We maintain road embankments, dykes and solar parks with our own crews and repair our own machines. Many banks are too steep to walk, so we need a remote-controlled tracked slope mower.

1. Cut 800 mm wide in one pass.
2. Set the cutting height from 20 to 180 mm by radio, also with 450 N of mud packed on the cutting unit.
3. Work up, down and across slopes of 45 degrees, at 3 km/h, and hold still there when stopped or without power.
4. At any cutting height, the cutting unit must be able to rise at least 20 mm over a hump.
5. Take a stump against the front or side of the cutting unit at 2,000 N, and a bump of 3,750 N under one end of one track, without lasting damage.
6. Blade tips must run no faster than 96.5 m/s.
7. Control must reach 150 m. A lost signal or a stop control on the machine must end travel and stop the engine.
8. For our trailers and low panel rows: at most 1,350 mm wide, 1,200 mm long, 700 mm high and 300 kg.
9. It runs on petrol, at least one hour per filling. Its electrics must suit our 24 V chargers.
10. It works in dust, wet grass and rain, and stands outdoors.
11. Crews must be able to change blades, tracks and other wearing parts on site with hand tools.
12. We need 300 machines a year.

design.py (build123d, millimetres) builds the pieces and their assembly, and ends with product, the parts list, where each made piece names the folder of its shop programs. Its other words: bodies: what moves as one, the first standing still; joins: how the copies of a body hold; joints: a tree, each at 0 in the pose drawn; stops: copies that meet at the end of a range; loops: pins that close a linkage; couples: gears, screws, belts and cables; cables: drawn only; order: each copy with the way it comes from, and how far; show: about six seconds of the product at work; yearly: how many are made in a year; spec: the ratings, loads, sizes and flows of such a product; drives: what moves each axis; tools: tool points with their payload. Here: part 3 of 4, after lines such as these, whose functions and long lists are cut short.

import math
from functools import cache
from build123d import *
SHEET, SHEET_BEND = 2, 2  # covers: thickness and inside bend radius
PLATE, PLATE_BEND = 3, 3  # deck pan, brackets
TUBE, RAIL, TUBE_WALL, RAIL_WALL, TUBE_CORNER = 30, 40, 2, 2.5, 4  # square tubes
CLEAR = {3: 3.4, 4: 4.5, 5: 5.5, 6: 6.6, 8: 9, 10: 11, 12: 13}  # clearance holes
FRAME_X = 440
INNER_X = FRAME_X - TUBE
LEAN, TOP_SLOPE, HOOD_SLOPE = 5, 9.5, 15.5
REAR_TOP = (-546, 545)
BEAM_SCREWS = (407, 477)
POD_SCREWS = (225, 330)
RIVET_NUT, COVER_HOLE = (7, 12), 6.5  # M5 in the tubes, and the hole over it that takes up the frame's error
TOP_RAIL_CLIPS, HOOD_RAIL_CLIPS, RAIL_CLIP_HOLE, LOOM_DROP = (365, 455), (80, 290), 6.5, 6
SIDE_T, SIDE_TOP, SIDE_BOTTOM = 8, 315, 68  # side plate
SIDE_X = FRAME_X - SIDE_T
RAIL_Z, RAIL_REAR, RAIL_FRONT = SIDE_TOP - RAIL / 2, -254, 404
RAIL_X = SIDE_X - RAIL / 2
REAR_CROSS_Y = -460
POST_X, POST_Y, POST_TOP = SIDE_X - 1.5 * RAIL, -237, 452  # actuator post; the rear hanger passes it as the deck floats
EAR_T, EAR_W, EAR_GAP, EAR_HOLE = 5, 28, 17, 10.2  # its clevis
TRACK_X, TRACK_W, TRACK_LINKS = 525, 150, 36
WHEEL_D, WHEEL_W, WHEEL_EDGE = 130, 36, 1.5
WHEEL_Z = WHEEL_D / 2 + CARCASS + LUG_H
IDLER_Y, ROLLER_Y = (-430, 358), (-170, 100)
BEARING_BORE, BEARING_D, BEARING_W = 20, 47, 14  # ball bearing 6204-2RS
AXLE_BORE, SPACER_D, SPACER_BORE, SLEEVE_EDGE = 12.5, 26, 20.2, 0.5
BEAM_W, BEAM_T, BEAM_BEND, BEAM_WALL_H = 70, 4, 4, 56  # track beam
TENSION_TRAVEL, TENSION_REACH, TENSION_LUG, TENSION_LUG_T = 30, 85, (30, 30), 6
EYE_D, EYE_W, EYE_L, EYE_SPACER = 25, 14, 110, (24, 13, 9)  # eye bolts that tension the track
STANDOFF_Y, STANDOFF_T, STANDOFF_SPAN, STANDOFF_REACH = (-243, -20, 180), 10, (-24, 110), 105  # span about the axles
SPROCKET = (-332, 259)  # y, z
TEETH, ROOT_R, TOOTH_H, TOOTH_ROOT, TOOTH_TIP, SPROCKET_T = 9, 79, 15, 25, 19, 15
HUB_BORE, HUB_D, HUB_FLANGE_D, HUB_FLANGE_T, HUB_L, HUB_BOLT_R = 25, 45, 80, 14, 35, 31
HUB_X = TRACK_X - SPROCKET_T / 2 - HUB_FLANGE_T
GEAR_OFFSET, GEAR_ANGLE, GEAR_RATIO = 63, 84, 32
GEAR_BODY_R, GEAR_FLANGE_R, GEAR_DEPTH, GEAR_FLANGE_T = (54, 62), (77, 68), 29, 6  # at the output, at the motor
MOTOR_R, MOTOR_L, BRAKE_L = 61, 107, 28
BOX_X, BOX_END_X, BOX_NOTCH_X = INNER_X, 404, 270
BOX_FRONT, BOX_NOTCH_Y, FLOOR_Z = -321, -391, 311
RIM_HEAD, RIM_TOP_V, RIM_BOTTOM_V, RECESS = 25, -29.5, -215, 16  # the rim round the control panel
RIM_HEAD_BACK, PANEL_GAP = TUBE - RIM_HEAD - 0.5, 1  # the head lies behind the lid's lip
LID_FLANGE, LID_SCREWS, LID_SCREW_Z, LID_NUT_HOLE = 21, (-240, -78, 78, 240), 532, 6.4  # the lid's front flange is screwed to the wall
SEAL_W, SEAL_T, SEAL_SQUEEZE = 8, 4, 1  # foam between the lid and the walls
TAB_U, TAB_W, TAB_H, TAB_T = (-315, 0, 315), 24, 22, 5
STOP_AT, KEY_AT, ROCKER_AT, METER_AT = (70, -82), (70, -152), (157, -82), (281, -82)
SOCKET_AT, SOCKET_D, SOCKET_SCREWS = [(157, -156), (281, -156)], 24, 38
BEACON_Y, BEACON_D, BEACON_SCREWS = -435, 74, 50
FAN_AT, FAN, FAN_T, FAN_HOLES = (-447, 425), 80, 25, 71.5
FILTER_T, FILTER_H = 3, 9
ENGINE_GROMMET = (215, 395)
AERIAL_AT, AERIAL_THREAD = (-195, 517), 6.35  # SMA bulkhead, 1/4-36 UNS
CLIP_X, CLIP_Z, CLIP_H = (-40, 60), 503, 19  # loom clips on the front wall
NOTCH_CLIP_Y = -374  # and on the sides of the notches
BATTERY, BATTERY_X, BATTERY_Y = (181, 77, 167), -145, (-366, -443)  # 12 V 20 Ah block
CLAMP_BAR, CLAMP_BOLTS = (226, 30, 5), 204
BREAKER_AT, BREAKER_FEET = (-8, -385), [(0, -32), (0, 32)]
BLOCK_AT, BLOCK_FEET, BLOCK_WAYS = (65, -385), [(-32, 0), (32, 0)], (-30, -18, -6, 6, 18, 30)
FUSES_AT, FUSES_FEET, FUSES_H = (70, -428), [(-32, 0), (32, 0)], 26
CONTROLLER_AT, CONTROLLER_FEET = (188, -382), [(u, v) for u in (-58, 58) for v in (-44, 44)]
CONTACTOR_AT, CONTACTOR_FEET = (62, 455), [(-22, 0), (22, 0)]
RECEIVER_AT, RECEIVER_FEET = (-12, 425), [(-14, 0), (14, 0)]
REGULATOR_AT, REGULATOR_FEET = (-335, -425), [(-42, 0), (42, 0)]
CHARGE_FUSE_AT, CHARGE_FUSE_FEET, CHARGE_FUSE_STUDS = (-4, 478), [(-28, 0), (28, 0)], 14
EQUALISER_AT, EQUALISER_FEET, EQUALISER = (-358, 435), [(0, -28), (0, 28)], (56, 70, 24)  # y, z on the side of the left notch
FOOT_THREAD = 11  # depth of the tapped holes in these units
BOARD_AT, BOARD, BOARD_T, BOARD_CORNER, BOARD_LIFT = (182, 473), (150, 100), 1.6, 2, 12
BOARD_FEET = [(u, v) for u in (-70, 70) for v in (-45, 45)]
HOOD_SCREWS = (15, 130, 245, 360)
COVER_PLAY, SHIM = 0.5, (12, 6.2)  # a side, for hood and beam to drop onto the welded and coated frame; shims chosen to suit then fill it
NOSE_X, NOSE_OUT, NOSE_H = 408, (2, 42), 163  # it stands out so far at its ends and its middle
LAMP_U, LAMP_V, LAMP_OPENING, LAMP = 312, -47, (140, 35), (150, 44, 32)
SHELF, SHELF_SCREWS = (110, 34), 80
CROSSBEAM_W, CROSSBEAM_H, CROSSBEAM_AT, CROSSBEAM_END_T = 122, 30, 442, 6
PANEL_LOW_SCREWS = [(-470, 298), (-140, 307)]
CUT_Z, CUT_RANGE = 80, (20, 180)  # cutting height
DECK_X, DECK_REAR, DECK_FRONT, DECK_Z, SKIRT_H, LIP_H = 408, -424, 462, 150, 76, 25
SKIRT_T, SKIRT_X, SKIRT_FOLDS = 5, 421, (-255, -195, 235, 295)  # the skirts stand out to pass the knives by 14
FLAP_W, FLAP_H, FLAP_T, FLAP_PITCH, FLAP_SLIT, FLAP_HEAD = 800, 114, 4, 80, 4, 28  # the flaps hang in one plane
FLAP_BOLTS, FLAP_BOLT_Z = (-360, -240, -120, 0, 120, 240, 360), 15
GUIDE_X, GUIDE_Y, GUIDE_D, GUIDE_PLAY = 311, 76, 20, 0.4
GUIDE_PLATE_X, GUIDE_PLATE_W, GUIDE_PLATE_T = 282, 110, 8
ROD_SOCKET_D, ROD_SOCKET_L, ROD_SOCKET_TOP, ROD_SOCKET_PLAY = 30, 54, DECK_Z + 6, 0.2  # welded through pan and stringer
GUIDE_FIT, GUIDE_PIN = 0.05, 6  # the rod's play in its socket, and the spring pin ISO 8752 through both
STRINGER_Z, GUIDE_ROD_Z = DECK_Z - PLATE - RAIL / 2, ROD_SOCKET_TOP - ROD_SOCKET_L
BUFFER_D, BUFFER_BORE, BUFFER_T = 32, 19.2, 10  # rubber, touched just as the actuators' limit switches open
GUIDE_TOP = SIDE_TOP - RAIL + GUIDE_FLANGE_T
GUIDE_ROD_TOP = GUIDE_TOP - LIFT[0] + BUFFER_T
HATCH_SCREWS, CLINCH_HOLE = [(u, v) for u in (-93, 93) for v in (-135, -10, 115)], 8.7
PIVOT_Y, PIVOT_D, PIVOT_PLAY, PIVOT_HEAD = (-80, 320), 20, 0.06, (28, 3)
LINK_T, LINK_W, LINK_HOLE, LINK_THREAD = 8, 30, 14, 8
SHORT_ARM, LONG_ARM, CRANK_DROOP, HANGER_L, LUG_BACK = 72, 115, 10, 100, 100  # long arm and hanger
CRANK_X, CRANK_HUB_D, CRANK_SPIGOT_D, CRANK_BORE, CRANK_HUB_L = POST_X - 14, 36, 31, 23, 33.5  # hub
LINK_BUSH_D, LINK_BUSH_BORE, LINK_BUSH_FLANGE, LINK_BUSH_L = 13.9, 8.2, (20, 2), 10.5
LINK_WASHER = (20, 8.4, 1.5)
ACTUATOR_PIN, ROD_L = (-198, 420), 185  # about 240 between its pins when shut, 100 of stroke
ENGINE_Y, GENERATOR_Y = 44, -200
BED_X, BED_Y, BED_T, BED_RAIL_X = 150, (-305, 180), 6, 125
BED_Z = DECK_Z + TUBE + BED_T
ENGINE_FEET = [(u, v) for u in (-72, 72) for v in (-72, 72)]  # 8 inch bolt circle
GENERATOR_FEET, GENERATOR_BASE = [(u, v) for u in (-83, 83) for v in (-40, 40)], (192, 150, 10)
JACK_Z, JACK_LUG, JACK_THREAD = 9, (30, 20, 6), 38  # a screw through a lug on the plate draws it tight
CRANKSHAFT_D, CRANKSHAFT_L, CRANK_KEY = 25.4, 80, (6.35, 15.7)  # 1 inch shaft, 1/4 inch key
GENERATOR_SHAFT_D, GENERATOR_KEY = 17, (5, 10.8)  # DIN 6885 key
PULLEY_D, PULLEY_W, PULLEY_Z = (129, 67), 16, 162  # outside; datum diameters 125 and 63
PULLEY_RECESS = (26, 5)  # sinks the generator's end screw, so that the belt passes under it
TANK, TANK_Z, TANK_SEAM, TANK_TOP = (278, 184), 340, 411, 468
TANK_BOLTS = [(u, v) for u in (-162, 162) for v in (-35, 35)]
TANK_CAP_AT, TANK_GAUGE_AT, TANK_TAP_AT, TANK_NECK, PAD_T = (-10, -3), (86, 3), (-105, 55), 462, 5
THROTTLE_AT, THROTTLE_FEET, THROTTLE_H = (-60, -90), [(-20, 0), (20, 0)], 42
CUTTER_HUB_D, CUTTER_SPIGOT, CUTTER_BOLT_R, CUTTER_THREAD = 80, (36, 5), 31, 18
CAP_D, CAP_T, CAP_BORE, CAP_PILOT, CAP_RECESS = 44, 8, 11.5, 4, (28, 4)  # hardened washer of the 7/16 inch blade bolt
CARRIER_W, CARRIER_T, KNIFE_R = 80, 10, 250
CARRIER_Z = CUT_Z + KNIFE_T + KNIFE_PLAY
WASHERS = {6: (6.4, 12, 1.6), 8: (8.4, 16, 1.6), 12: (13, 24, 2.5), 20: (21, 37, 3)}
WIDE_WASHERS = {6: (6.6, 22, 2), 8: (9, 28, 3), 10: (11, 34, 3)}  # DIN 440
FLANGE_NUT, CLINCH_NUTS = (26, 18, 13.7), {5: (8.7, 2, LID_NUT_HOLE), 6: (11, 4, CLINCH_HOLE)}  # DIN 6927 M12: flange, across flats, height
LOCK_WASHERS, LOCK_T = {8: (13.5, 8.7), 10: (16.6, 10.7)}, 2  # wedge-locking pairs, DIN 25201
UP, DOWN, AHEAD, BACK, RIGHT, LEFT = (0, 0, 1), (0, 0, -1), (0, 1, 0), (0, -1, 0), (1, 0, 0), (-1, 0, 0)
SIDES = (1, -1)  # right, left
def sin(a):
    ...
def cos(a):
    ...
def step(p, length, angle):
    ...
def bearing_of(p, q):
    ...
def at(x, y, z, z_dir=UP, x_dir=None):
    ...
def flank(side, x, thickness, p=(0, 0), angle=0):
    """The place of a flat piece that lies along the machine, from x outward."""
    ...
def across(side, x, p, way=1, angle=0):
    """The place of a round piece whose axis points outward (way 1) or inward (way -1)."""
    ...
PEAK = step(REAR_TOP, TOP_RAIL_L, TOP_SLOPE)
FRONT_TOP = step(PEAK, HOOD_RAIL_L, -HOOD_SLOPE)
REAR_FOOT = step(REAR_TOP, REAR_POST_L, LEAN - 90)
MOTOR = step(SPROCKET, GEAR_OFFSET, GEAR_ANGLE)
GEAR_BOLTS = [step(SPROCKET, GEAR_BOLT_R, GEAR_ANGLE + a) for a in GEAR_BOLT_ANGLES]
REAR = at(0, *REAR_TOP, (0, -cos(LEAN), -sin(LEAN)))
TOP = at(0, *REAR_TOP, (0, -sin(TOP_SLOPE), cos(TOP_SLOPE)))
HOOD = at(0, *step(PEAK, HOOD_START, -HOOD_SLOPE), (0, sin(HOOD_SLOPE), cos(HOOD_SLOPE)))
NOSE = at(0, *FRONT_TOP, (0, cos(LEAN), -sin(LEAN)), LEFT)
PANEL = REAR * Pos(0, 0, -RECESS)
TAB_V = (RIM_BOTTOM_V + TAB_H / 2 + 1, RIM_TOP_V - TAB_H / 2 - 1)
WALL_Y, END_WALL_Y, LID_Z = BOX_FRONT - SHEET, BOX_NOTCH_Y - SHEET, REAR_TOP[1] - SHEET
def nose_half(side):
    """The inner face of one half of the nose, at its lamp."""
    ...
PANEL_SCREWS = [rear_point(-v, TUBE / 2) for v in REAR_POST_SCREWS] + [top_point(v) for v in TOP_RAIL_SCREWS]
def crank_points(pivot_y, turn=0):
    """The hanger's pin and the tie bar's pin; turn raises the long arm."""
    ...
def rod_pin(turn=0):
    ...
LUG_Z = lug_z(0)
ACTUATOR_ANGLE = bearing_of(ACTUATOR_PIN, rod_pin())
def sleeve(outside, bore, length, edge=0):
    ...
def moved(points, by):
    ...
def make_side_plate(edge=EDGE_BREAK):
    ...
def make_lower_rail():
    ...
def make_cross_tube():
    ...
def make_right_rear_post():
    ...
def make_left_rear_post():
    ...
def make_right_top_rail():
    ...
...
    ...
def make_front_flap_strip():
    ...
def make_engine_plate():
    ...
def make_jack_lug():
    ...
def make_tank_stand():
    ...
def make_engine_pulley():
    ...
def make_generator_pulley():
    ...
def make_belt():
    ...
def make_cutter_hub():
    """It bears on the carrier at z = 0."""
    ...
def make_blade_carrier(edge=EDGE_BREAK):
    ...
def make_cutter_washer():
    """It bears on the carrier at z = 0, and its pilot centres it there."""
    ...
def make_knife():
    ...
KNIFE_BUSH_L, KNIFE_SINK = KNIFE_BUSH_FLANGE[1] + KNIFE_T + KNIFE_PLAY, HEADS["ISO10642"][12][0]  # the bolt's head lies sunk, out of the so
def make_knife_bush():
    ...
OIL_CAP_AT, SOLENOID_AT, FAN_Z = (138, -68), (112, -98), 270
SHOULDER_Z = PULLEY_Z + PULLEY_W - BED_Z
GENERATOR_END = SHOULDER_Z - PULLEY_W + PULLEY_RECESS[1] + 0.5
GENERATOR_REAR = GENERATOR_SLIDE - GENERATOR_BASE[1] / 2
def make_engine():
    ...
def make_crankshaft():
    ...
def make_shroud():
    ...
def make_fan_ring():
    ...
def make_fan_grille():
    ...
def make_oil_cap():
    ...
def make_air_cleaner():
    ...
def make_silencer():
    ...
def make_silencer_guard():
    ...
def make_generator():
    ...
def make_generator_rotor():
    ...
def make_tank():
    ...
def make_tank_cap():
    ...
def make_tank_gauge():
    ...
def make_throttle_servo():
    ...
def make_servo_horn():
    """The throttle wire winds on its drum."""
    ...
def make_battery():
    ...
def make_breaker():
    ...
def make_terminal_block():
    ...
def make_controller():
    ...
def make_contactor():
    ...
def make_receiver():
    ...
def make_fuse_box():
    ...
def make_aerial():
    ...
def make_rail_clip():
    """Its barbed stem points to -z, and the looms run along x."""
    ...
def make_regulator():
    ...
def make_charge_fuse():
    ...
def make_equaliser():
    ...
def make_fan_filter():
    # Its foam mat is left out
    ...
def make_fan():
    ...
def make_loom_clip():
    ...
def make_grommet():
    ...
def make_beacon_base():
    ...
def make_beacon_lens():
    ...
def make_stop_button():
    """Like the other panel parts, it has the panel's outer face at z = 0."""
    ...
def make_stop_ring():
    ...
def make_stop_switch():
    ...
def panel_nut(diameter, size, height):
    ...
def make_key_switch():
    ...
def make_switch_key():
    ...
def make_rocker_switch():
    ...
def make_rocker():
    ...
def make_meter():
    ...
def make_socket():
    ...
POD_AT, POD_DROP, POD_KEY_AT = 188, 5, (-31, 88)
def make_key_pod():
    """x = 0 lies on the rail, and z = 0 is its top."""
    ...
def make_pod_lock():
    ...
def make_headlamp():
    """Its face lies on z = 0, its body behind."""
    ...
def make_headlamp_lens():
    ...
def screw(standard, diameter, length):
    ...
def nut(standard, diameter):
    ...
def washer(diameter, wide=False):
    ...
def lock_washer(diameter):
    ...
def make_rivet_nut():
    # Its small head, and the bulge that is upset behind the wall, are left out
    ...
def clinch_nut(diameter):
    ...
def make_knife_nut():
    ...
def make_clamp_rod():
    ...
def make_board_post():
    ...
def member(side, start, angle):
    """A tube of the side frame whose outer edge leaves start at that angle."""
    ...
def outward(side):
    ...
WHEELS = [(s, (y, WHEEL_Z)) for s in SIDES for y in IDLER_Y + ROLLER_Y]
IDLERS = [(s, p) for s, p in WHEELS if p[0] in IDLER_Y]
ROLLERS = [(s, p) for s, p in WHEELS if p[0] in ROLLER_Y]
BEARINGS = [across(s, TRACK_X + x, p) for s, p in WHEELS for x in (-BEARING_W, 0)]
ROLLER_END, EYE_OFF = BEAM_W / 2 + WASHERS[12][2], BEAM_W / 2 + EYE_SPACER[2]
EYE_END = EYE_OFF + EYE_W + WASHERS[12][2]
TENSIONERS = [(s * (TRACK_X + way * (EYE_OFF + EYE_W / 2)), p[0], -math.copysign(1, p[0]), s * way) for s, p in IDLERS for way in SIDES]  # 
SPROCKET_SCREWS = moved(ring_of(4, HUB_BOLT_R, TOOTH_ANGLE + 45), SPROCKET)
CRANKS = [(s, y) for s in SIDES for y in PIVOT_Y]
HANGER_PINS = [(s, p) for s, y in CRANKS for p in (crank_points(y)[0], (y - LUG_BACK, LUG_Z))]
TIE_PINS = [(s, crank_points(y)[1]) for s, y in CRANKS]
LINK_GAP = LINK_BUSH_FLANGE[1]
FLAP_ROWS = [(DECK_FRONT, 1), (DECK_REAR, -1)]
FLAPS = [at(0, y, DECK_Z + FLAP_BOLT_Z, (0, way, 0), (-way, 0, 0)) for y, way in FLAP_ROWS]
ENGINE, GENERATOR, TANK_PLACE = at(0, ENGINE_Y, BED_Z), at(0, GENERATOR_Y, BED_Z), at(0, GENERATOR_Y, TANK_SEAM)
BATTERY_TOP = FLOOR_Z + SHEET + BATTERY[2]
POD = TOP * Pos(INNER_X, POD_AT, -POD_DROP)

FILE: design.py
BOARD_PLACE = at(BOARD_AT[0], WALL_Y - BOARD_LIFT, BOARD_AT[1], BACK)

PLACES = {
    "Side plate": [flank(s, SIDE_X, SIDE_T) for s in SIDES],
    "Lower rail": [at(s * RAIL_X, RAIL_REAR, RAIL_Z, RIGHT) for s in SIDES],
    "Cross tube": [at(-SIDE_X, RAIL_FRONT + RAIL / 2, RAIL_Z), at(-SIDE_X, REAR_CROSS_Y, FLOOR_Z - SHEET - RAIL / 2)],
    "Right rear post": [member(1, REAR_FOOT, 90 + LEAN)],
    "Left rear post": [member(-1, REAR_FOOT, 90 + LEAN)],
    "Right top rail": [member(1, REAR_TOP, TOP_SLOPE)],
    "Left top rail": [member(-1, REAR_TOP, TOP_SLOPE)],
    "Right hood rail": [member(1, PEAK, -HOOD_SLOPE)],
    "Left hood rail": [member(-1, PEAK, -HOOD_SLOPE)],
    "Front post": [member(s, FRONT_TOP, -90 - LEAN) for s in SIDES],
    "Actuator post": [at(s * POST_X, POST_Y, SIDE_TOP - RAIL, RIGHT, UP) for s in SIDES],
    "Post cap": [at(s * POST_X, POST_Y, POST_TOP) for s in SIDES],
    "Post ear": [flank(s, POST_X + x, EAR_T, ACTUATOR_PIN) for s in SIDES for x in (EAR_GAP / 2, -EAR_GAP / 2 - EAR_T)],
    "Guide plate": [at(s * GUIDE_X, GUIDE_Y, SIDE_TOP - RAIL - GUIDE_PLATE_T, UP, (s, 0, 0)) for s in SIDES],
    "Guide bush": [at(s * GUIDE_X, GUIDE_Y, GUIDE_TOP, DOWN) for s in SIDES],
    "Guide bush screw": [at(*p, GUIDE_TOP) for s in SIDES for p in moved(GUIDE_SCREWS, (s * GUIDE_X, GUIDE_Y))],
    "Stand-off": [at(s * FRAME_X, y + s * STANDOFF_T / 2, WHEEL_Z, (0, -s, 0), (s, 0, 0)) for s in SIDES for y in STANDOFF_Y],
    "Track beam": [at(s * TRACK_X, 0, WHEEL_Z) for s in SIDES],
    "Tension lug": [at(x, y + way * (TENSION_REACH - TENSION_LUG_T / 2), WHEEL_Z, (0, way, 0), (off, 0, 0)) for x, y, way, off in TENSIONERS],
    "Rim tube": [REAR * Pos(-BOX_X, RIM_BOTTOM_V - TUBE / 2, -TUBE / 2)],
    "Rim head": [REAR * Pos(-BOX_X, RIM_TOP_V + RIM_HEAD / 2, -RIM_HEAD / 2 - RIM_HEAD_BACK)],
    "Rim upright": [REAR * Pos(s * (BOX_X - TUBE / 2), RIM_BOTTOM_V, -TUBE / 2) * Rot(0, 0, 90) for s in SIDES],
    "Panel tab": [PANEL * Pos(u, v, -SHEET - TAB_T) * Rot(0, 0, 180 * (v == TAB_V[1])) for u, v in PANEL_HOLES],
    "Box floor": [at(0, 0, FLOOR_Z - SHEET)],
    "Box wall": [at(0, 0, FLOOR_Z)],
    "Box end": [flank(s, BOX_END_X, SHEET, FAN_AT) for s in SIDES],
    "Box lid": [at(0, 0, REAR_TOP[1])],
    "Lid seal": [at(0, 0, LID_Z - SEAL_T)],
    "Lid nut": [at(x, WALL_Y, LID_SCREW_Z, BACK) for x in LID_SCREWS],
    "Lid screw": [at(x, BOX_FRONT + SHEET, LID_SCREW_Z, AHEAD) for x in LID_SCREWS],
    "Rivet nut": [across(s, FRAME_X, p) for s in SIDES for p in PANEL_SCREWS] + [HOOD * Pos(s * FRAME_X, v, -TUBE / 2) * outward(s) for s in SIDES for v in HOOD_SCREWS],
    "Rail clip": [member(s, *rail) * Pos(v, -TUBE / 2) * Rot(90, 0, 0) for s in SIDES for rail, clips in (((REAR_TOP, TOP_SLOPE), TOP_RAIL_CLIPS), ((PEAK, -HOOD_SLOPE), HOOD_RAIL_CLIPS)) for v in clips],
    "Control panel": [PANEL],
    "Control panel screw": [PANEL * Pos(*p) for p in PANEL_HOLES],
    "Hood": [HOOD],
    "Nose": [NOSE],
    "Chin plate": [NOSE * Pos(0, -NOSE_H, 0) * Rot(-90, 0, 0) * Rot(0, 0, 180)],
    "Lamp shelf": [NOSE * nose_half(-s) * Pos(0, -LAMP[1] / 2 - PLATE, 0) * Rot(-90, 0, 0) for s in SIDES],
    "Headlamp": [NOSE * nose_half(-s) for s in SIDES],
    "Headlamp lens": [NOSE * nose_half(-s) for s in SIDES],
    "Lamp screw": [NOSE * nose_half(-s) * Pos(u * SHELF_SCREWS / 2, -LAMP[1] / 2 - PLATE, -LAMP[2] / 2) * Rot(90, 0, 0) for s in SIDES for u in SIDES],
    "Hood shim": [HOOD * Pos(s * FRAME_X, v, -TUBE / 2) * outward(s) for s in SIDES for v in HOOD_SCREWS],
    "Hood screw": [HOOD * Pos(s * HOOD_X, v, -TUBE / 2) * outward(s) for s in SIDES for v in HOOD_SCREWS],

    "Crossbeam": [TOP * Pos(0, CROSSBEAM_AT, -SHEET)],
    "Crossbeam end": [TOP * Pos(x, CROSSBEAM_AT, -TUBE / 2) * Plane.YZ.location for x in (CROSSBEAM_X - CROSSBEAM_END_T, -CROSSBEAM_X)],
    "Crossbeam shim": [TOP * Pos(s * CROSSBEAM_X, v, -TUBE / 2) * outward(s) for s in SIDES for v in BEAM_SCREWS],
    "Crossbeam screw": [TOP * Pos(s * (INNER_X + TUBE_WALL), v, -TUBE / 2) * outward(s) for s in SIDES for v in BEAM_SCREWS],
    "Side panel": [flank(s, FRAME_X, SHEET) for s in SIDES],
    "Side panel screw": [across(s, FRAME_X + SHEET, p) for s in SIDES for p in PANEL_SCREWS],
    "Side plate screw": [across(s, FRAME_X + SHEET, p) for s in SIDES for p in PANEL_LOW_SCREWS],
    "Track": [at(s * TRACK_X, 0, 0, RIGHT) for s in SIDES],
    "Wheel": [across(s, TRACK_X - WHEEL_W / 2, p) for s, p in WHEELS],
    "Bearing inner ring": BEARINGS,
    "Bearing outer ring": BEARINGS,
    "Circlip": [across(s, TRACK_X + BEARING_W, p) for s, p in WHEELS],
    "Axle": [across(s, TRACK_X - AXLE_L / 2, p) for s, p in WHEELS],
    "Axle spacer": [across(s, TRACK_X + way * BEARING_W, p, way) for s, p in WHEELS for way in SIDES],
    "Beam washer": [across(s, TRACK_X - BEAM_W / 2, p, -1) for s, p in ROLLERS],
    "Eye spacer": [across(s, TRACK_X + way * BEAM_W / 2, p, way) for s, p in IDLERS for way in SIDES],
    "Eye bolt": [at(x - off * EYE_W / 2, y, WHEEL_Z, (off, 0, 0), (0, way, 0)) for x, y, way, off in TENSIONERS],
    "Eye washer": [at(x + off * EYE_W / 2, y, WHEEL_Z, (off, 0, 0)) for x, y, way, off in TENSIONERS],
    "Tension nut": [at(x, y + way * (TENSION_REACH - TENSION_LUG_T / 2), WHEEL_Z, (0, -way, 0), UP) for x, y, way, off in TENSIONERS],
    "Tension locknut": [at(x, y + way * (TENSION_REACH + TENSION_LUG_T / 2), WHEEL_Z, (0, way, 0), UP) for x, y, way, off in TENSIONERS],
    "Idler bolt": [across(s, TRACK_X + EYE_END, p) for s, p in IDLERS],
    "Roller bolt": [across(s, TRACK_X + BEAM_W / 2, p) for s, p in ROLLERS],
    "Axle nut": [across(s, TRACK_X - (EYE_END if p[0] in IDLER_Y else ROLLER_END), p, -1) for s, p in WHEELS],
    "Gearbox": [across(s, FRAME_X, SPROCKET, 1, GEAR_ANGLE) for s in SIDES],
    "Gearbox output": [across(s, FRAME_X, SPROCKET, 1, TOOTH_ANGLE) for s in SIDES],
    "Motor stator": [across(s, FRAME_X - GEAR_DEPTH, MOTOR, -1, GEAR_ANGLE) for s in SIDES],
    "Motor rotor": [across(s, FRAME_X - GEAR_DEPTH, MOTOR, -1) for s in SIDES],
    "Motor brake": [across(s, FRAME_X - GEAR_DEPTH - MOTOR_L, MOTOR, -1) for s in SIDES],
    "Gearbox screw": [across(s, FRAME_X + GEAR_FLANGE_T, p) for s in SIDES for p in GEAR_BOLTS],
    "Gearbox nut": [across(s, SIDE_X, p, -1) for s in SIDES for p in GEAR_BOLTS],
    "Sprocket key": [across(s, HUB_X + 2, step(SPROCKET, HUB_BORE / 2 - 4, TOOTH_ANGLE), 1, TOOTH_ANGLE) for s in SIDES],
    "Sprocket hub": [across(s, HUB_X, SPROCKET, 1, TOOTH_ANGLE) for s in SIDES],
    "Sprocket": [across(s, HUB_X + HUB_FLANGE_T, SPROCKET, 1, TOOTH_ANGLE) for s in SIDES],
    "Sprocket lock washer": [across(s, TRACK_X + SPROCKET_T / 2, p) for s in SIDES for p in SPROCKET_SCREWS],
    "Sprocket screw": [across(s, TRACK_X + SPROCKET_T / 2 + LOCK_T, p) for s in SIDES for p in SPROCKET_SCREWS],
    "Hub washer": [across(s, HUB_X + HUB_L, SPROCKET) for s in SIDES],
    "Hub lock washer": [across(s, HUB_X + HUB_L + WIDE_WASHERS[10][2], SPROCKET) for s in SIDES],
    "Hub bolt": [across(s, HUB_X + HUB_L + WIDE_WASHERS[10][2] + LOCK_T, SPROCKET) for s in SIDES],
    "Crank": [flank(s, CRANK_X, LINK_T, (y, RAIL_Z), CRANK_DROOP) for s, y in CRANKS],
    "Crank hub": [across(s, CRANK_X, (y, RAIL_Z)) for s, y in CRANKS],
    "Crank bush": [across(s, CRANK_X + x, (y, RAIL_Z), way) for s, y in CRANKS for x, way in ((15, -1), (CRANK_HUB_L - 15, 1))],
    "Pivot pin": [across(s, FRAME_X + PIVOT_HEAD[1], (y, RAIL_Z), -1) for s, y in CRANKS],
    "Pivot washer": [across(s, PIVOT_WASHER_X, (y, RAIL_Z), -1) for s, y in CRANKS],
    "Split pin": [at(s * SPLIT_PIN_X, y, RAIL_Z, UP, AHEAD) for s, y in CRANKS],
    "Hanger": [flank(s, CRANK_X - LINK_GAP - LINK_T, LINK_T, (y - LUG_BACK, LUG_Z), bearing_of((y - LUG_BACK, LUG_Z), crank_points(y)[0])) for s, y in CRANKS],
    "Tie bar": [flank(s, CRANK_X + LINK_T + LINK_GAP, LINK_T, crank_points(PIVOT_Y[0])[1]) for s in SIDES],
    "Link bush": [across(s, CRANK_X, p, -1) for s, p in HANGER_PINS] + [across(s, CRANK_X + LINK_T, p) for s, p in TIE_PINS],
    "Link washer": [across(s, CRANK_X - LINK_BUSH_L, p, -1) for s, p in HANGER_PINS] + [across(s, CRANK_X + LINK_T + LINK_BUSH_L, p) for s, p in TIE_PINS],
    "Link bolt": [across(s, CRANK_X - LINK_BUSH_L - LINK_WASHER[2], p, -1) for s, p in HANGER_PINS] + [across(s, CRANK_X + LINK_T + LINK_BUSH_L + LINK_WASHER[2], p) for s, p in TIE_PINS],
    "Actuator": [at(s * POST_X, *ACTUATOR_PIN, RIGHT, (0, cos(ACTUATOR_ANGLE), sin(ACTUATOR_ANGLE))) for s in SIDES],
    "Actuator rod": [at(s * POST_X, *rod_pin(), RIGHT, (0, cos(ACTUATOR_ANGLE), sin(ACTUATOR_ANGLE))) for s in SIDES],
    "Actuator bolt": [across(s, POST_X + EAR_GAP / 2 + EAR_T, ACTUATOR_PIN) for s in SIDES],
    # The actuators' lock nuts are run up only until the play is gone.
    "Actuator nut": [across(s, POST_X - EAR_GAP / 2 - EAR_T, ACTUATOR_PIN, -1) for s in SIDES],
    "Rod bolt": [across(s, POST_X + 10, rod_pin()) for s in SIDES],
    "Rod nut": [across(s, POST_X - 10, rod_pin(), -1) for s in SIDES],
    **{piece: [at(0, 0, DECK_Z)] for piece in ("Deck pan", "Right skirt", "Left skirt")},
    "Deck rib": [at(SKIRT_T - SKIRT_X, y, DECK_Z - PLATE - TUBE / 2) for y in RIB_Y],
    "Deck stringer": [at(s * GUIDE_X, RIB_Y[0] + TUBE / 2, STRINGER_Z, UP, AHEAD) for s in SIDES],
    "Clinch nut": [at(*p, DECK_Z) for p in HATCH_SCREWS],
    "Belt cover": [at(0, 0, DECK_Z - 2 * PLATE)],
    "Belt cover screw": [at(*p, DECK_Z - 2 * PLATE, DOWN) for p in HATCH_SCREWS],
    "Bed sleeve": [at(*p, DECK_Z + TUBE_WALL) for p in BED_BOLTS],
    "Bed rail": [at(s * BED_RAIL_X, BED_Y[0], DECK_Z + TUBE / 2, UP, AHEAD) for s in SIDES],
    "Bed end": [at(TUBE / 2 - BED_RAIL_X, y, DECK_Z + TUBE / 2) for y in (BED_Y[0] + TUBE / 2, BED_Y[1] - TUBE / 2)],
    "Deck lug": [flank(s, CRANK_X, LINK_T, (y - LUG_BACK, LUG_Z)) for s, y in CRANKS],
    "Rod socket": [at(s * GUIDE_X, GUIDE_Y, GUIDE_ROD_Z) for s in SIDES],
    "Guide rod": [at(s * GUIDE_X, GUIDE_Y, GUIDE_ROD_Z) for s in SIDES],
    "Guide rod pin": [across(s, GUIDE_X + RAIL / 2, (GUIDE_Y, STRINGER_Z), -1) for s in SIDES],
    "Buffer": [at(s * GUIDE_X, GUIDE_Y, z) for z in (ROD_SOCKET_TOP, GUIDE_ROD_TOP - BUFFER_T) for s in SIDES],
    "Stop washer": [at(s * GUIDE_X, GUIDE_Y, GUIDE_ROD_TOP) for s in SIDES],
    "Stop screw": [at(s * GUIDE_X, GUIDE_Y, GUIDE_ROD_TOP + WIDE_WASHERS[8][2]) for s in SIDES],
    "Front flap strip": FLAPS[:1],
    "Flap strip": FLAPS[1:],
    "Flap washer": [at(x, y + way * FLAP_T, DECK_Z + FLAP_BOLT_Z, (0, way, 0)) for y, way in FLAP_ROWS for x in FLAP_BOLTS],
    "Flap bolt": [at(x, y + way * (FLAP_T + WASHERS[8][2]), DECK_Z + FLAP_BOLT_Z, (0, way, 0)) for y, way in FLAP_ROWS for x in FLAP_BOLTS],
    "Flap nut": [at(x, y - way * PLATE, DECK_Z + FLAP_BOLT_Z, (0, -way, 0)) for y, way in FLAP_ROWS for x in FLAP_BOLTS],
    "Engine plate": [at(0, 0, BED_Z - BED_T)],
    "Jack lug": [at(0, BED_Y[0] + JACK_LUG[2], BED_Z, BACK)],
    "Jack screw": [at(0, BED_Y[0], BED_Z + JACK_Z, BACK)],
    "Bed bolt": [at(*p, DECK_Z - PLATE, DOWN) for p in BED_BOLTS],
    "Bed nut": [at(*p, BED_Z + PLATE * (p[1] < 0)) for p in BED_BOLTS],
    **{piece: [ENGINE] for piece in ("Engine", "Crankshaft", "Shroud", "Air cleaner", "Silencer", "Silencer guard")},
    "Fan ring": [ENGINE * Pos(0, 0, FAN_Z)],
    "Fan grille": [ENGINE * Pos(0, 0, FAN_Z)],
    "Oil cap": [ENGINE * Pos(*OIL_CAP_AT, 232)],
    "Engine bolt": [at(*p, BED_Z - BED_T, DOWN) for p in moved(ENGINE_FEET, (0, ENGINE_Y))],
    "Crankshaft key": [ENGINE * Pos(CRANKSHAFT_D / 2 - 3.4, 0, SHOULDER_Z - 70)],
    "Engine pulley": [at(0, ENGINE_Y, PULLEY_Z)],
    "Generator": [GENERATOR],
    "Generator rotor": [GENERATOR],
    "Generator washer": [GENERATOR * Pos(*p, GENERATOR_BASE[2]) for p in GENERATOR_FEET],
    "Generator bolt": [GENERATOR * Pos(*p, GENERATOR_BASE[2] + WIDE_WASHERS[6][2]) for p in GENERATOR_FEET],
    "Generator key": [GENERATOR * Pos(GENERATOR_SHAFT_D / 2 - 3, 0, SHOULDER_Z - PULLEY_W + PULLEY_RECESS[1] + 0.2)],
    "Generator pulley": [at(0, GENERATOR_Y, PULLEY_Z + PULLEY_W, DOWN)],
    "Pulley washer": [at(0, GENERATOR_Y, PULLEY_Z + PULLEY_RECESS[1], DOWN)],
    "Pulley screw": [at(0, GENERATOR_Y, PULLEY_Z + PULLEY_RECESS[1] - WIDE_WASHERS[6][2], DOWN)],
    "Belt": [at(0, 0, PULLEY_Z + PULLEY_W / 2)],
    "Throttle servo": [at(*THROTTLE_AT, BED_Z)],
    "Servo horn": [at(*THROTTLE_AT, BED_Z + THROTTLE_H)],
    "Servo screw": [at(*p, BED_Z + 3) for p in moved(THROTTLE_FEET, THROTTLE_AT)],
    "Tank stand": [GENERATOR, GENERATOR * Rot(0, 0, 180)],
    "Tank pad": [TANK_PLACE * Pos(*p, -PAD_T) for p in TANK_BOLTS],
    "Tank": [TANK_PLACE],
    "Tank cap": [TANK_PLACE * Pos(*TANK_CAP_AT, TANK_NECK - TANK_SEAM)],
    "Tank gauge": [TANK_PLACE * Pos(*TANK_GAUGE_AT, TANK_TOP - TANK_SEAM)],
    "Tank washer": [TANK_PLACE * Pos(*p, 2.5) for p in TANK_BOLTS],
    "Tank bolt": [TANK_PLACE * Pos(*p, 2.5 + WASHERS[6][2]) for p in TANK_BOLTS],
    "Tank nut": [at(*p, TANK_SEAM - PAD_T - PLATE, DOWN) for p in moved(TANK_BOLTS, (0, GENERATOR_Y))],
    "Cutter hub": [at(0, ENGINE_Y, CARRIER_Z + CARRIER_T)],
    "Blade carrier": [at(0, ENGINE_Y, CARRIER_Z)],
    "Carrier lock washer": [at(0, ENGINE_Y + v * CUTTER_BOLT_R, CARRIER_Z, DOWN) for v in SIDES],
    "Carrier screw": [at(0, ENGINE_Y + v * CUTTER_BOLT_R, CARRIER_Z - LOCK_T, DOWN) for v in SIDES],
    "Cutter washer": [at(0, ENGINE_Y, CARRIER_Z, DOWN)],
    "Cutter bolt": [at(0, ENGINE_Y, CARRIER_Z - CAP_T + CAP_RECESS[1], DOWN)],
    "Knife": [at(s * KNIFE_R, ENGINE_Y, CUT_Z, UP, (s, 0, 0)) for s in SIDES],
    "Knife bush": [at(s * KNIFE_R, ENGINE_Y, CARRIER_Z - KNIFE_BUSH_L) for s in SIDES],
    "Knife bolt": [at(s * KNIFE_R, ENGINE_Y, CARRIER_Z - KNIFE_BUSH_L, DOWN) for s in SIDES],
    "Knife nut": [at(s * KNIFE_R, ENGINE_Y, CARRIER_Z + CARRIER_T) for s in SIDES],
    "Battery tray": [at(BATTERY_X, CLAMP_AT[0][1], FLOOR_Z)],
    "Battery": [at(BATTERY_X, y, FLOOR_Z + SHEET, UP, (s, 0, 0)) for y, s in zip(BATTERY_Y, SIDES)],
    "Battery clamp": [at(BATTERY_X, CLAMP_AT[0][1], BATTERY_TOP)],
    "Clamp rod": [at(*p, BATTERY_TOP + CLAMP_BAR[2] + 9) for p in CLAMP_AT],
    "Clamp nut": [at(*p, z, way) for z, way in ((FLOOR_Z - SHEET, DOWN), (BATTERY_TOP + CLAMP_BAR[2], UP)) for p in CLAMP_AT],
    "Breaker": [at(*BREAKER_AT, FLOOR_Z)],
    "Terminal block": [at(*BLOCK_AT, FLOOR_Z)],
    "Controller": [at(*CONTROLLER_AT, FLOOR_Z)],
    "Regulator": [at(*REGULATOR_AT, FLOOR_Z)],
    "Fuse box": [at(*FUSES_AT, FLOOR_Z)],
    "Floor screw": [at(*p, FLOOR_Z - SHEET, DOWN) for p in FLOOR_SCREWS],
    "Contactor": [at(CONTACTOR_AT[0], WALL_Y, CONTACTOR_AT[1], BACK)],
    "Receiver": [at(RECEIVER_AT[0], WALL_Y, RECEIVER_AT[1], BACK)],
    "Aerial": [at(AERIAL_AT[0], BOX_FRONT, AERIAL_AT[1], AHEAD)],
    "Aerial nut": [at(AERIAL_AT[0], WALL_Y, AERIAL_AT[1], BACK)],
    "Charge fuse": [at(CHARGE_FUSE_AT[0], WALL_Y, CHARGE_FUSE_AT[1], BACK)],
    "Equaliser": [across(-1, BOX_NOTCH_X - SHEET, EQUALISER_AT, -1)],
    "Loom clip": [at(x, WALL_Y, z, BACK) for x, z in CLIP_AT] + [across(s, BOX_NOTCH_X - SHEET, (NOTCH_CLIP_Y, CLIP_Z), -1) for s in SIDES],
    "Wall screw": [at(x, BOX_FRONT, z, AHEAD) for x, z in WALL_SCREWS] + [across(s, BOX_NOTCH_X, p) for s, p in NOTCH_SCREWS],
    "Board post": [at(x, WALL_Y, z, BACK) for x, z in BOARD_SCREWS],
    "Post screw": [at(x, BOX_FRONT, z, AHEAD) for x, z in BOARD_SCREWS],
    "Relay board": [BOARD_PLACE],
    "Board screw": [BOARD_PLACE * Pos(*p, BOARD_T) for p in BOARD_FEET],
    "Fan": [across(1, BOX_END_X, FAN_AT, -1)],
    "Fan filter": [across(s, BOX_END_X + SHEET, FAN_AT) for s in SIDES],
    "Fan screw": [across(s, BOX_END_X + SHEET + FILTER_T, p) for s in SIDES for p in moved(FAN_SCREWS, FAN_AT)],
    "Filter nut": [across(-1, BOX_END_X, p, -1) for p in moved(FAN_SCREWS, FAN_AT)],
    "Grommet": [at(x, END_WALL_Y, z, AHEAD) for x, z in END_GROMMETS] + [at(ENGINE_GROMMET[0], WALL_Y, ENGINE_GROMMET[1], AHEAD)],
    "Beacon base": [at(0, BEACON_Y, REAR_TOP[1])],
    "Beacon lens": [at(0, BEACON_Y, REAR_TOP[1] + 12)],
    "Beacon screw": [at(u * BEACON_SCREWS / 2, BEACON_Y, LID_Z, DOWN) for u in SIDES],
    **{piece: [PANEL * Pos(*STOP_AT)] for piece in ("Stop button", "Stop ring", "Stop switch")},
    "Key switch": [PANEL * Pos(*KEY_AT)],
    "Switch nut": [PANEL * Pos(*p, -SHEET) * Rot(180, 0, 0) for p in (STOP_AT, KEY_AT)],
    "Switch key": [PANEL * Pos(*KEY_AT, 10)],
    "Rocker switch": [PANEL * Pos(*ROCKER_AT)],
    "Rocker": [PANEL * Pos(*ROCKER_AT)],
    "Meter": [PANEL * Pos(*METER_AT)],
    "Socket": [PANEL * Pos(*p) for p in SOCKET_AT],
    "Socket screw": [PANEL * Pos(*p, 7) for p in SOCKET_HOLES],
    "Socket nut": [PANEL * Pos(*p, -SHEET) * Rot(180, 0, 0) for p in SOCKET_HOLES],
    "Key pod": [POD],
    "Pod lock": [POD * Pos(*POD_KEY_AT, -2)],
    "Pod key": [POD * Pos(*POD_KEY_AT, 5) * Rot(0, 0, 30)],
    "Pod screw": [TOP * Pos(INNER_X + TUBE_WALL, v, -TUBE / 2) * outward(1) for v in POD_SCREWS],
}


def placed(shape, piece):
    return [place * shape for place in PLACES[piece]]


if __name__ == "__main__":
    assembly = Compound(children=[
        *placed(make_side_plate(), "Side plate"),  # Side plate
        *placed(make_lower_rail(), "Lower rail"),  # Lower rail
        *placed(make_cross_tube(), "Cross tube"),  # Cross tube
        *placed(make_right_rear_post(), "Right rear post"),  # Right rear post
        *placed(make_left_rear_post(), "Left rear post"),  # Left rear post
        *placed(make_right_top_rail(), "Right top rail"),  # Right top rail
        *placed(make_left_top_rail(), "Left top rail"),  # Left top rail
        *placed(make_right_hood_rail(), "Right hood rail"),  # Right hood rail
        *placed(make_left_hood_rail(), "Left hood rail"),  # Left hood rail
        *placed(make_front_post(), "Front post"),  # Front post
        *placed(make_actuator_post(), "Actuator post"),  # Actuator post
        *placed(make_post_cap(), "Post cap"),  # Post cap
        *placed(make_post_ear(), "Post ear"),  # Post ear
        *placed(make_guide_plate(), "Guide plate"),  # Guide plate
        *placed(make_guide_bush(), "Guide bush"),  # Guide bush
        *placed(screw("ISO7045", 5, 10), "Guide bush screw"),  # Guide bush screw
        *placed(make_standoff(), "Stand-off"),  # Stand-off
        *placed(make_track_beam(), "Track beam"),  # Track beam
        *placed(make_tension_lug(), "Tension lug"),  # Tension lug
        *placed(make_rim_tube(), "Rim tube"),  # Rim tube
        *placed(make_rim_head(), "Rim head"),  # Rim head
        *placed(make_rim_upright(), "Rim upright"),  # Rim upright
        *placed(make_panel_tab(), "Panel tab"),  # Panel tab
        *placed(make_box_floor(), "Box floor"),  # Box floor
        *placed(make_box_wall(), "Box wall"),  # Box wall
        *placed(make_box_end(), "Box end"),  # Box end
        *placed(make_box_lid(), "Box lid"),  # Box lid
        *placed(make_lid_seal(), "Lid seal"),  # Lid seal
        *placed(clinch_nut(5), "Lid nut"),  # Lid nut
        *placed(screw("ISO7045", 5, 10), "Lid screw"),  # Lid screw
        *placed(make_rivet_nut(), "Rivet nut"),  # Rivet nut
        *placed(make_rail_clip(), "Rail clip"),  # Rail clip
        *placed(make_control_panel(), "Control panel"),  # Control panel
        *placed(screw("ISO7045", 5, 10), "Control panel screw"),  # Control panel screw
        *placed(make_hood(), "Hood"),  # Hood
        *placed(make_nose(), "Nose"),  # Nose
        *placed(make_chin_plate(), "Chin plate"),  # Chin plate
        *placed(make_lamp_shelf(), "Lamp shelf"),  # Lamp shelf
        *placed(make_headlamp(), "Headlamp"),  # Headlamp
        *placed(make_headlamp_lens(), "Headlamp lens"),  # Headlamp lens
        *placed(screw("ISO7045", 5, 10), "Lamp screw"),  # Lamp screw
        *placed(sleeve(*SHIM, COVER_PLAY), "Hood shim"),  # Hood shim
        *placed(screw("ISO7045", 5, 16), "Hood screw"),  # Hood screw
        *placed(make_crossbeam(), "Crossbeam"),  # Crossbeam
        *placed(make_crossbeam_end(), "Crossbeam end"),  # Crossbeam end
        *placed(sleeve(*SHIM, COVER_PLAY), "Crossbeam shim"),  # Crossbeam shim
        *placed(screw("ISO4762", 6, 10), "Crossbeam screw"),  # Crossbeam screw
        *placed(make_side_panel(), "Side panel"),  # Side panel
        *placed(screw("ISO7045", 5, 16), "Side panel screw"),  # Side panel screw
        *placed(screw("ISO4017", 5, 8), "Side plate screw"),  # Side plate screw
        *placed(make_track(), "Track"),  # Track
        *placed(make_wheel(), "Wheel"),  # Wheel
        *placed(make_bearing_inner(), "Bearing inner ring"),  # Bearing inner ring
        *placed(make_bearing_outer(), "Bearing outer ring"),  # Bearing outer ring
        *placed(make_circlip(), "Circlip"),  # Circlip
        *placed(make_axle(), "Axle"),  # Axle
        *placed(make_axle_spacer(), "Axle spacer"),  # Axle spacer
        *placed(washer(12), "Beam washer"),  # Beam washer
        *placed(make_eye_spacer(), "Eye spacer"),  # Eye spacer
        *placed(make_eye_bolt(), "Eye bolt"),  # Eye bolt
        *placed(washer(12), "Eye washer"),  # Eye washer
        *placed(nut("ISO4032", 10), "Tension nut"),  # Tension nut
        *placed(nut("ISO4032", 10), "Tension locknut"),  # Tension locknut
        *placed(screw("ISO4017", 12, 140), "Idler bolt"),  # Idler bolt
        *placed(screw("ISO4017", 12, 90), "Roller bolt"),  # Roller bolt
        *placed(nut("ISO10511", 12), "Axle nut"),  # Axle nut
        *placed(make_gearbox(), "Gearbox"),  # Gearbox
        *placed(make_gearbox_output(), "Gearbox output"),  # Gearbox output
        *placed(make_motor_stator(), "Motor stator"),  # Motor stator
        *placed(make_motor_rotor(), "Motor rotor"),  # Motor rotor
        *placed(make_motor_brake(), "Motor brake"),  # Motor brake
        *placed(screw("ISO4762", 8, 25), "Gearbox screw"),  # Gearbox screw
        *placed(nut("ISO10511", 8), "Gearbox nut"),  # Gearbox nut
        *placed(parallel_key(8, 7, 32), "Sprocket key"),  # Sprocket key
        *placed(make_sprocket_hub(), "Sprocket hub"),  # Sprocket hub
        *placed(make_sprocket(), "Sprocket"),  # Sprocket
        *placed(lock_washer(8), "Sprocket lock washer"),  # Sprocket lock washer
        *placed(screw("ISO4762", 8, 30), "Sprocket screw"),  # Sprocket screw
        *placed(washer(10, wide=True), "Hub washer"),  # Hub washer
        *placed(lock_washer(10), "Hub lock washer"),  # Hub lock washer
        *placed(screw("ISO4017", 10, 25), "Hub bolt"),  # Hub bolt
        *placed(make_crank(), "Crank"),  # Crank
        *placed(make_crank_hub(), "Crank hub"),  # Crank hub
        *placed(sleeve(CRANK_BORE, PIVOT_D, 15, 0.4), "Crank bush"),  # Crank bush
        *placed(make_pivot_pin(), "Pivot pin"),  # Pivot pin
        *placed(washer(20), "Pivot washer"),  # Pivot washer
        *placed(make_split_pin(), "Split pin"),  # Split pin
        *placed(make_hanger(), "Hanger"),  # Hanger
        *placed(make_tie_bar(), "Tie bar"),  # Tie bar
        *placed(make_link_bush(), "Link bush"),  # Link bush
        *placed(sleeve(*LINK_WASHER), "Link washer"),  # Link washer
        *placed(screw("ISO4017", 8, 20), "Link bolt"),  # Link bolt
        *placed(make_actuator(), "Actuator"),  # Actuator
        *placed(make_actuator_rod(), "Actuator rod"),  # Actuator rod
        *placed(screw("ISO4017", 10, 40), "Actuator bolt"),  # Actuator bolt
        *placed(nut("ISO10511", 10), "Actuator nut"),  # Actuator nut
        *placed(screw("ISO4017", 10, 35), "Rod bolt"),  # Rod bolt
        *placed(nut("ISO10511", 10), "Rod nut"),  # Rod nut
        *placed(make_deck_pan(), "Deck pan"),  # Deck pan
        *placed(make_right_skirt(), "Right skirt"),  # Right skirt
        *placed(make_left_skirt(), "Left skirt"),  # Left skirt
        *placed(make_deck_rib(), "Deck rib"),  # Deck rib
        *placed(make_deck_stringer(), "Deck stringer"),  # Deck stringer
        *placed(clinch_nut(6), "Clinch nut"),  # Clinch nut
        *placed(make_belt_cover(), "Belt cover"),  # Belt cover
        *placed(screw("ISO7380", 6, 12), "Belt cover screw"),  # Belt cover screw
        *placed(make_bed_sleeve(), "Bed sleeve"),  # Bed sleeve
        *placed(make_bed_rail(), "Bed rail"),  # Bed rail
        *placed(make_bed_end(), "Bed end"),  # Bed end
        *placed(make_deck_lug(), "Deck lug"),  # Deck lug
        *placed(make_rod_socket(), "Rod socket"),  # Rod socket
        *placed(make_guide_rod(), "Guide rod"),  # Guide rod
        *placed(sleeve(GUIDE_PIN, 3.6, RAIL, SLEEVE_EDGE), "Guide rod pin"),  # Guide rod pin
        *placed(sleeve(BUFFER_D, BUFFER_BORE, BUFFER_T), "Buffer"),  # Buffer
        *placed(washer(8, wide=True), "Stop washer"),  # Stop washer
        *placed(screw("ISO7380", 8, 16), "Stop screw"),  # Stop screw
        *placed(make_front_flap_strip(), "Front flap strip"),  # Front flap strip
        *placed(make_flap_strip(), "Flap strip"),  # Flap strip
        *placed(washer(8), "Flap washer"),  # Flap washer
        *placed(screw("ISO7380", 8, 20), "Flap bolt"),  # Flap bolt
        *placed(nut("ISO10511", 8), "Flap nut"),  # Flap nut
        *placed(make_engine_plate(), "Engine plate"),  # Engine plate
        *placed(make_jack_lug(), "Jack lug"),  # Jack lug
        *placed(screw("ISO4017", 8, 45), "Jack screw"),  # Jack screw
        *placed(screw("ISO4017", 8, 55), "Bed bolt"),  # Bed bolt
        *placed(nut("ISO10511", 8), "Bed nut"),  # Bed nut
        *placed(make_engine(), "Engine"),  # Engine
        *placed(make_crankshaft(), "Crankshaft"),  # Crankshaft
        *placed(make_shroud(), "Shroud"),  # Shroud

        *placed(make_air_cleaner(), "Air cleaner"),  # Air cleaner
        *placed(make_silencer(), "Silencer"),  # Silencer
        *placed(make_silencer_guard(), "Silencer guard"),  # Silencer guard
        *placed(make_fan_ring(), "Fan ring"),  # Fan ring
        *placed(make_fan_grille(), "Fan grille"),  # Fan grille
        *placed(make_oil_cap(), "Oil cap"),  # Oil cap
        *placed(screw("ISO4017", 8, 25), "Engine bolt"),  # Engine bolt
        *placed(parallel_key(6.35, 6.35, 68), "Crankshaft key"),  # Crankshaft key
        *placed(make_engine_pulley(), "Engine pulley"),  # Engine pulley
        *placed(make_generator(), "Generator"),  # Generator
        *placed(make_generator_rotor(), "Generator rotor"),  # Generator rotor
        *placed(washer(6, wide=True), "Generator washer"),  # Generator washer
        *placed(screw("ISO4017", 6, 20), "Generator bolt"),  # Generator bolt
        *placed(parallel_key(5, 5, 10), "Generator key"),  # Generator key
        *placed(make_generator_pulley(), "Generator pulley"),  # Generator pulley
        *placed(washer(6, wide=True), "Pulley washer"),  # Pulley washer
        *placed(screw("ISO7380", 6, 16), "Pulley screw"),  # Pulley screw
        *placed(make_belt(), "Belt"),  # Belt
        *placed(make_throttle_servo(), "Throttle servo"),  # Throttle servo
        *placed(make_servo_horn(), "Servo horn"),  # Servo horn
        *placed(screw("ISO7045", 5, 10), "Servo screw"),  # Servo screw
        *placed(make_tank_stand(), "Tank stand"),  # Tank stand
        *placed(sleeve(20, CLEAR[6], PAD_T), "Tank pad"),  # Tank pad
        *placed(make_tank(), "Tank"),  # Tank
        *placed(make_tank_cap(), "Tank cap"),  # Tank cap
        *placed(make_tank_gauge(), "Tank gauge"),  # Tank gauge
        *placed(washer(6), "Tank washer"),  # Tank washer
        *placed(screw("ISO4017", 6, 25), "Tank bolt"),  # Tank bolt
        *placed(nut("ISO10511", 6), "Tank nut"),  # Tank nut
        *placed(make_cutter_hub(), "Cutter hub"),  # Cutter hub
        *placed(make_blade_carrier(), "Blade carrier"),  # Blade carrier
        *placed(lock_washer(8), "Carrier lock washer"),  # Carrier lock washer
        *placed(screw("ISO4017", 8, 25), "Carrier screw"),  # Carrier screw
        *placed(make_cutter_washer(), "Cutter washer"),  # Cutter washer
        *placed(screw("ISO4017", 11.11, 50.8), "Cutter bolt"),  # Cutter bolt
        *placed(make_knife(), "Knife"),  # Knife
        *placed(make_knife_bush(), "Knife bush"),  # Knife bush
        *placed(screw("ISO10642", 12, 35), "Knife bolt"),  # Knife bolt
        *placed(make_knife_nut(), "Knife nut"),  # Knife nut
        *placed(make_battery_tray(), "Battery tray"),  # Battery tray
        *placed(make_battery(), "Battery"),  # Battery
        *placed(make_battery_clamp(), "Battery clamp"),  # Battery clamp
        *placed(make_clamp_rod(), "Clamp rod"),  # Clamp rod
        *placed(nut("ISO10511", 6), "Clamp nut"),  # Clamp nut
        *placed(make_breaker(), "Breaker"),  # Breaker
        *placed(make_terminal_block(), "Terminal block"),  # Terminal block
        *placed(make_controller(), "Controller"),  # Controller
        *placed(make_regulator(), "Regulator"),  # Regulator
        *placed(make_fuse_box(), "Fuse box"),  # Fuse box
        *placed(screw("ISO7045", 5, 12), "Floor screw"),  # Floor screw
        *placed(make_contactor(), "Contactor"),  # Contactor
        *placed(make_receiver(), "Receiver"),  # Receiver
        *placed(make_aerial(), "Aerial"),  # Aerial
        *placed(panel_nut(AERIAL_THREAD, 8, 2), "Aerial nut"),  # Aerial nut
        *placed(make_charge_fuse(), "Charge fuse"),  # Charge fuse
        *placed(make_equaliser(), "Equaliser"),  # Equaliser
        *placed(make_loom_clip(), "Loom clip"),  # Loom clip
        *placed(screw("ISO7045", 5, 12), "Wall screw"),  # Wall screw
        *placed(make_board_post(), "Board post"),  # Board post
        *placed(screw("ISO7045", 3, 6), "Post screw"),  # Post screw
        *placed(make_relay_board(), "Relay board"),  # Relay board
        *placed(screw("ISO7045", 3, 6), "Board screw"),  # Board screw
        *placed(make_fan(), "Fan"),  # Fan
        *placed(make_fan_filter(), "Fan filter"),  # Fan filter
        *placed(screw("ISO7045", 4, 12), "Fan screw"),  # Fan screw
        *placed(nut("ISO10511", 4), "Filter nut"),  # Filter nut
        *placed(make_grommet(), "Grommet"),  # Grommet
        *placed(make_beacon_base(), "Beacon base"),  # Beacon base
        *placed(make_beacon_lens(), "Beacon lens"),  # Beacon lens
        *placed(screw("ISO7045", 4, 10), "Beacon screw"),  # Beacon screw
        *placed(make_stop_button(), "Stop button"),  # Stop button
        *placed(make_stop_ring(), "Stop ring"),  # Stop ring
        *placed(make_stop_switch(), "Stop switch"),  # Stop switch
        *placed(make_key_switch(), "Key switch"),  # Key switch
        *placed(panel_nut(22, 26, 3), "Switch nut"),  # Switch nut
        *placed(make_switch_key(), "Switch key"),  # Switch key
        *placed(make_rocker_switch(), "Rocker switch"),  # Rocker switch
        *placed(make_rocker(), "Rocker"),  # Rocker
        *placed(make_meter(), "Meter"),  # Meter
        *placed(make_socket(), "Socket"),  # Socket
        *placed(screw("ISO7045", 3, 16), "Socket screw"),  # Socket screw
        *placed(nut("ISO10511", 3), "Socket nut"),  # Socket nut
        *placed(make_key_pod(), "Key pod"),  # Key pod
        *placed(make_pod_lock(), "Pod lock"),  # Pod lock
        *placed(make_switch_key(), "Pod key"),  # Pod key
        *placed(screw("ISO4762", 6, 16), "Pod screw"),  # Pod screw
    ])

# ---------------------------------------------------------------- product

GREY, YELLOW, BLACK, ZINC = "#464e5e paint", "#f4c61e paint", "#17181a paint", "zinc steel"
PLASTIC, RUBBER = "#1b1c1e plastic", "black rubber"
S235, S355, DC01, C45, BRONZE = "mild steel S235", "structural steel S355", "steel DC01", "steel C45", "phosphor bronze"
MADE = [
    (S355, GREY, ["Side plate", "Stand-off"]),
    (S235, GREY, ["Lower rail", "Cross tube", "Right rear post", "Left rear post", "Right top rail", "Left top rail", "Right hood rail", "Left hood rail", "Front post",
                  "Actuator post", "Post cap", "Post ear", "Guide plate", "Track beam", "Tension lug", "Rim tube", "Rim head", "Rim upright", "Panel tab", "Lamp shelf"]),
    (DC01, GREY, ["Box floor", "Box wall", "Box end", "Box lid", "Control panel", "Battery tray", "Hood", "Nose", "Chin plate"]),
    (DC01, YELLOW, ["Crossbeam", "Side panel"]),
    (S235, YELLOW, ["Crossbeam end"]),
    (S235, BLACK, ["Crank", "Crank hub", "Hanger", "Tie bar", "Deck pan", "Deck rib", "Deck stringer", "Belt cover", "Bed rail", "Bed end", "Deck lug", "Rod socket", "Engine plate", "Jack lug", "Tank stand"]),
    (S235, ZINC, ["Battery clamp"]),
    ("ductile iron", BLACK, ["Wheel"]),
    (C45, ZINC, ["Sprocket hub", "Pivot pin", "Engine pulley", "Generator pulley", "Cutter hub"]),
    ("free-cutting steel 11SMnPb30", ZINC, ["Axle", "Axle spacer", "Eye spacer", "Bed sleeve"]),
    ("alloy steel 42CrMo4", "blackened steel", ["Knife bush", "Cutter washer", "Guide rod"]),
    (S355, BLACK, ["Blade carrier", "Right skirt", "Left skirt"]),
    ("wear steel 450 HB", BLACK, ["Sprocket", "Knife"]),
    (BRONZE, "bronze", ["Guide bush", "Link bush"]),
    ("rubber EPDM", RUBBER, ["Flap strip", "Front flap strip"]),
    ("FR4", "green", ["Relay board"]),
]
# Screws in the tapped holes of the deck, its guides, the engine and the linkage carry a locking patch, DIN 267-28
STANDARD = {
    "ISO7045 M3x6": ["Post screw", "Board screw"], "ISO7045 M3x16": ["Socket screw"], "ISO7045 M4x10": ["Beacon screw"], "ISO7045 M4x12": ["Fan screw"],
    "ISO7045 M5x10": ["Control panel screw", "Lamp screw", "Lid screw", "Servo screw", "Guide bush screw"], "ISO7045 M5x12": ["Floor screw", "Wall screw"], "ISO7045 M5x16": ["Hood screw", "Side panel screw"],
    "ISO4762 M6x10": ["Crossbeam screw"], "ISO4762 M6x16": ["Pod screw"], "ROD M6x195": ["Clamp rod"], "ISO4762 M8x25": ["Gearbox screw"], "ISO4762 M8x30": ["Sprocket screw"],
    "CLINCH M5": ["Lid nut"], "CLINCH M6": ["Clinch nut"], "ISO7380 M6x12": ["Belt cover screw"], "ISO7380 M6x16": ["Pulley screw"], "ISO7380 M8x16": ["Stop screw"],
    "ISO4017 M5x8": ["Side plate screw"], "ISO4017 M6x25": ["Tank bolt"], "ISO4017 M6x20": ["Generator bolt"], "ISO4017 M8x20": ["Link bolt"], "ISO4017 M8x25": ["Engine bolt", "Carrier screw"],
    "ISO4017 M8x45": ["Jack screw"], "ISO4017 M8x55": ["Bed bolt"], "ISO4017 M10x25": ["Hub bolt"], "ISO4017 M10x35": ["Rod bolt"], "ISO4017 M10x40": ["Actuator bolt"],
    "ISO10642 M12x35": ["Knife bolt"], "ISO4017 M12x90": ["Roller bolt"], "ISO4017 M12x140": ["Idler bolt"],
    "ISO4032 M10": ["Tension nut", "Tension locknut"], "ISO10511 M3": ["Socket nut"], "ISO10511 M4": ["Filter nut"], "ISO10511 M6": ["Tank nut", "Clamp nut"], "ISO10511 M8": ["Gearbox nut", "Flap nut", "Bed nut"],
    "ISO10511 M10": ["Actuator nut", "Rod nut"], "ISO10511 M12": ["Axle nut"],
    "ISO7089 M6": ["Tank washer"], "ISO7089 M8": ["Flap washer"], "ISO7089 M12": ["Beam washer", "Eye washer"], "ISO7089 M20": ["Pivot washer"],
}
PITCH = {3: 0.5, 4: 0.7, 5: 0.8, 6: 1, 6.35: 0.706, 8: 1.25, 10: 1.5, 11.11: 1.27, 12: 1.75, 22: 1}


def thread(diameter, start, end, male=False):
    return {"male": male, "d": diameter, "pitch": PITCH[diameter], "from": list(start), "to": list(end)}


def tapped(diameter, points, z0=0, z1=FOOT_THREAD):
    return [thread(diameter, (*p, z0), (*p, z1)) for p in points]


def unit(name, finish, material, grams, threads=(), **more):
    return {"bought": name, "finish": finish, "material": material, "grams": grams, **({"threads": list(threads)} if threads else {}), **more}


GEARMOTOR = "brushless geared motor 24 V 1000 W 3000 rpm with Hall sensors, spring brake and 32:1 offset gearbox"
ACTUATOR = "linear actuator 24 V 60 W 2500 N, 6 mm/s, 100 mm stroke, self-locking lead screw, limit switches, position potentiometer"
PETROL_ENGINE = "four-stroke petrol motor (mower engine) 452 cc 11 kW with 12 V starter and loom fused at 7.5 A, vertical 25.4 mm shaft"
ALTERNATOR = "permanent-magnet generator 28 V 2500 W"
FUEL_TANK = "pressed-steel fuel tank 5.5 L with cap, gauge and tap"
STOP = "emergency stop switch 22 mm, NC contacts 24 V 10 A"
SERVO = "throttle servo 4.8-6 V, 2.5 A stalled, with drum and Bowden cable"
BOUGHT = {
    "Track": unit("rubber track 150x60x36 with steel core bars and cords", "#2a2b2d rubber", "rubber", 11500),
    "Bearing inner ring": unit("ball bearing 6204-2RS", "steel", "steel", 35),
    "Bearing outer ring": unit("ball bearing 6204-2RS", "steel", "steel", 72),
    "Circlip": unit("circlip DIN 472 47x1.75", "blackened steel", "spring steel", 7, flexible=True),
    "Eye bolt": unit("eye bolt M10x110, 12 mm eye", ZINC, "steel", 100, [thread(10, (EYE_L, 0, EYE_W / 2), (20, 0, EYE_W / 2), True)]),
    "Gearbox": unit(GEARMOTOR, "aluminium", "aluminium", 2200),
    "Gearbox output": unit(GEARMOTOR, "steel", "steel", 1600, tapped(10, [(0, 0)], SHAFT_END, SHAFT_END - 24)),
    "Motor stator": unit(GEARMOTOR, BLACK, "steel", 3600),
    "Motor rotor": unit(GEARMOTOR, "steel", "steel", 1900),
    "Motor brake": unit(GEARMOTOR, "#55585c paint", "steel", 1000),
    "Sprocket key": unit("parallel key DIN 6885 8x7x32", "steel", "steel", 14),
    "Crankshaft key": unit("parallel key 6.35x6.35x68", "steel", "steel", 21),
    "Generator key": unit("parallel key DIN 6885 5x5x10", "steel", "steel", 2),
    "Hub washer": unit("washer DIN 440 M10", ZINC, "steel", 19),
    "Stop washer": unit("washer DIN 440 M8", ZINC, "steel", 13),
    **{piece: unit("washer DIN 440 M6", ZINC, "steel", 5) for piece in ("Pulley washer", "Generator washer")},
    **{piece: unit("wedge-locking washer pair DIN 25201 M8", ZINC, "steel", 1.3) for piece in ("Sprocket lock washer", "Carrier lock washer")},
    "Hub lock washer": unit("wedge-locking washer pair DIN 25201 M10", ZINC, "steel", 2),
    "Link washer": unit("washer DIN 522 8.4x20x1.5", ZINC, "steel", 3),
    **{piece: unit("shim washer DIN 988 6x12x0.5", ZINC, "steel", 0.3) for piece in ("Hood shim", "Crossbeam shim")},
    "Rivet nut": unit("rivet nut M5, small countersunk head", ZINC, "steel", 2, tapped(5, [(0, 0)], -RIVET_NUT[1], -5)),
    "Rail clip": unit("push-in cable clip for a 6.5 mm hole", PLASTIC, "PA6", 1),
    "Buffer": unit("rubber buffer ring 32x10 for a 20 mm rod", RUBBER, "rubber NBR", 6),
    "Flap bolt": {"bought": "ISO7380 M8x20", "finish": ZINC},
    "Knife nut": unit("all-metal flanged lock nut DIN 6927 M12, class 10", ZINC, "steel", 22, tapped(12, [(0, 0)], 0, FLANGE_NUT[2])),
    "Split pin": unit("split pin ISO 1234 5x32", ZINC, "steel", 6, set=True),
    "Guide rod pin": unit("spring pin ISO 8752 6x40", "blackened steel", "spring steel", 6),
    "Lid seal": unit("self-adhesive foam strip 8x4", "black foam", "foam", 7),
    "Cutter bolt": unit("hexagon bolt 7/16-20 UNF x 2 in, grade 8", ZINC, "steel", 50, [thread(11.11, (0, 0, 0), (0, 0, -50.8), True)]),
    "Crank bush": unit("wrapped bronze bush 20x23x15", "bronze", "bronze", 12),
    "Actuator": unit(ACTUATOR, "aluminium", "aluminium", 1300),
    "Actuator rod": unit(ACTUATOR, "chrome", "stainless steel", 300),
    "Engine": unit(PETROL_ENGINE, "#4b4c4e paint", "aluminium", 22500, tapped(8, ENGINE_FEET, 0, 22)),
    "Crankshaft": unit(PETROL_ENGINE, "blackened steel", "steel", 10500, tapped(11.11, [(0, 0)], -CRANKSHAFT_L, 35 - CRANKSHAFT_L)),
    "Shroud": unit(PETROL_ENGINE, PLASTIC, "PP", 1200),
    "Fan ring": unit(PETROL_ENGINE, "#e0352f plastic", "PP", 50),
    "Fan grille": unit(PETROL_ENGINE, "#2c2d30 plastic", "PP", 70),
    "Oil cap": unit(PETROL_ENGINE, "#f0c020 plastic", "PA6", 30),
    "Air cleaner": unit(PETROL_ENGINE, PLASTIC, "PP", 700),
    "Silencer": unit(PETROL_ENGINE, "blackened steel", "steel", 2600),
    "Silencer guard": unit(PETROL_ENGINE, BLACK, "steel", 150),
    "Generator": unit(ALTERNATOR, "aluminium", "aluminium", 3400, [thread(8, (0, GENERATOR_REAR, JACK_Z), (0, GENERATOR_REAR + JACK_THREAD, JACK_Z))]),
    "Generator rotor": unit(ALTERNATOR, "steel", "steel", 1900, tapped(6, [(0, 0)], GENERATOR_END, GENERATOR_END + 18)),
    "Belt": unit("V-belt XPZ 787", RUBBER, "rubber", 55),
    "Throttle servo": unit(SERVO, PLASTIC, "PA6", 84),
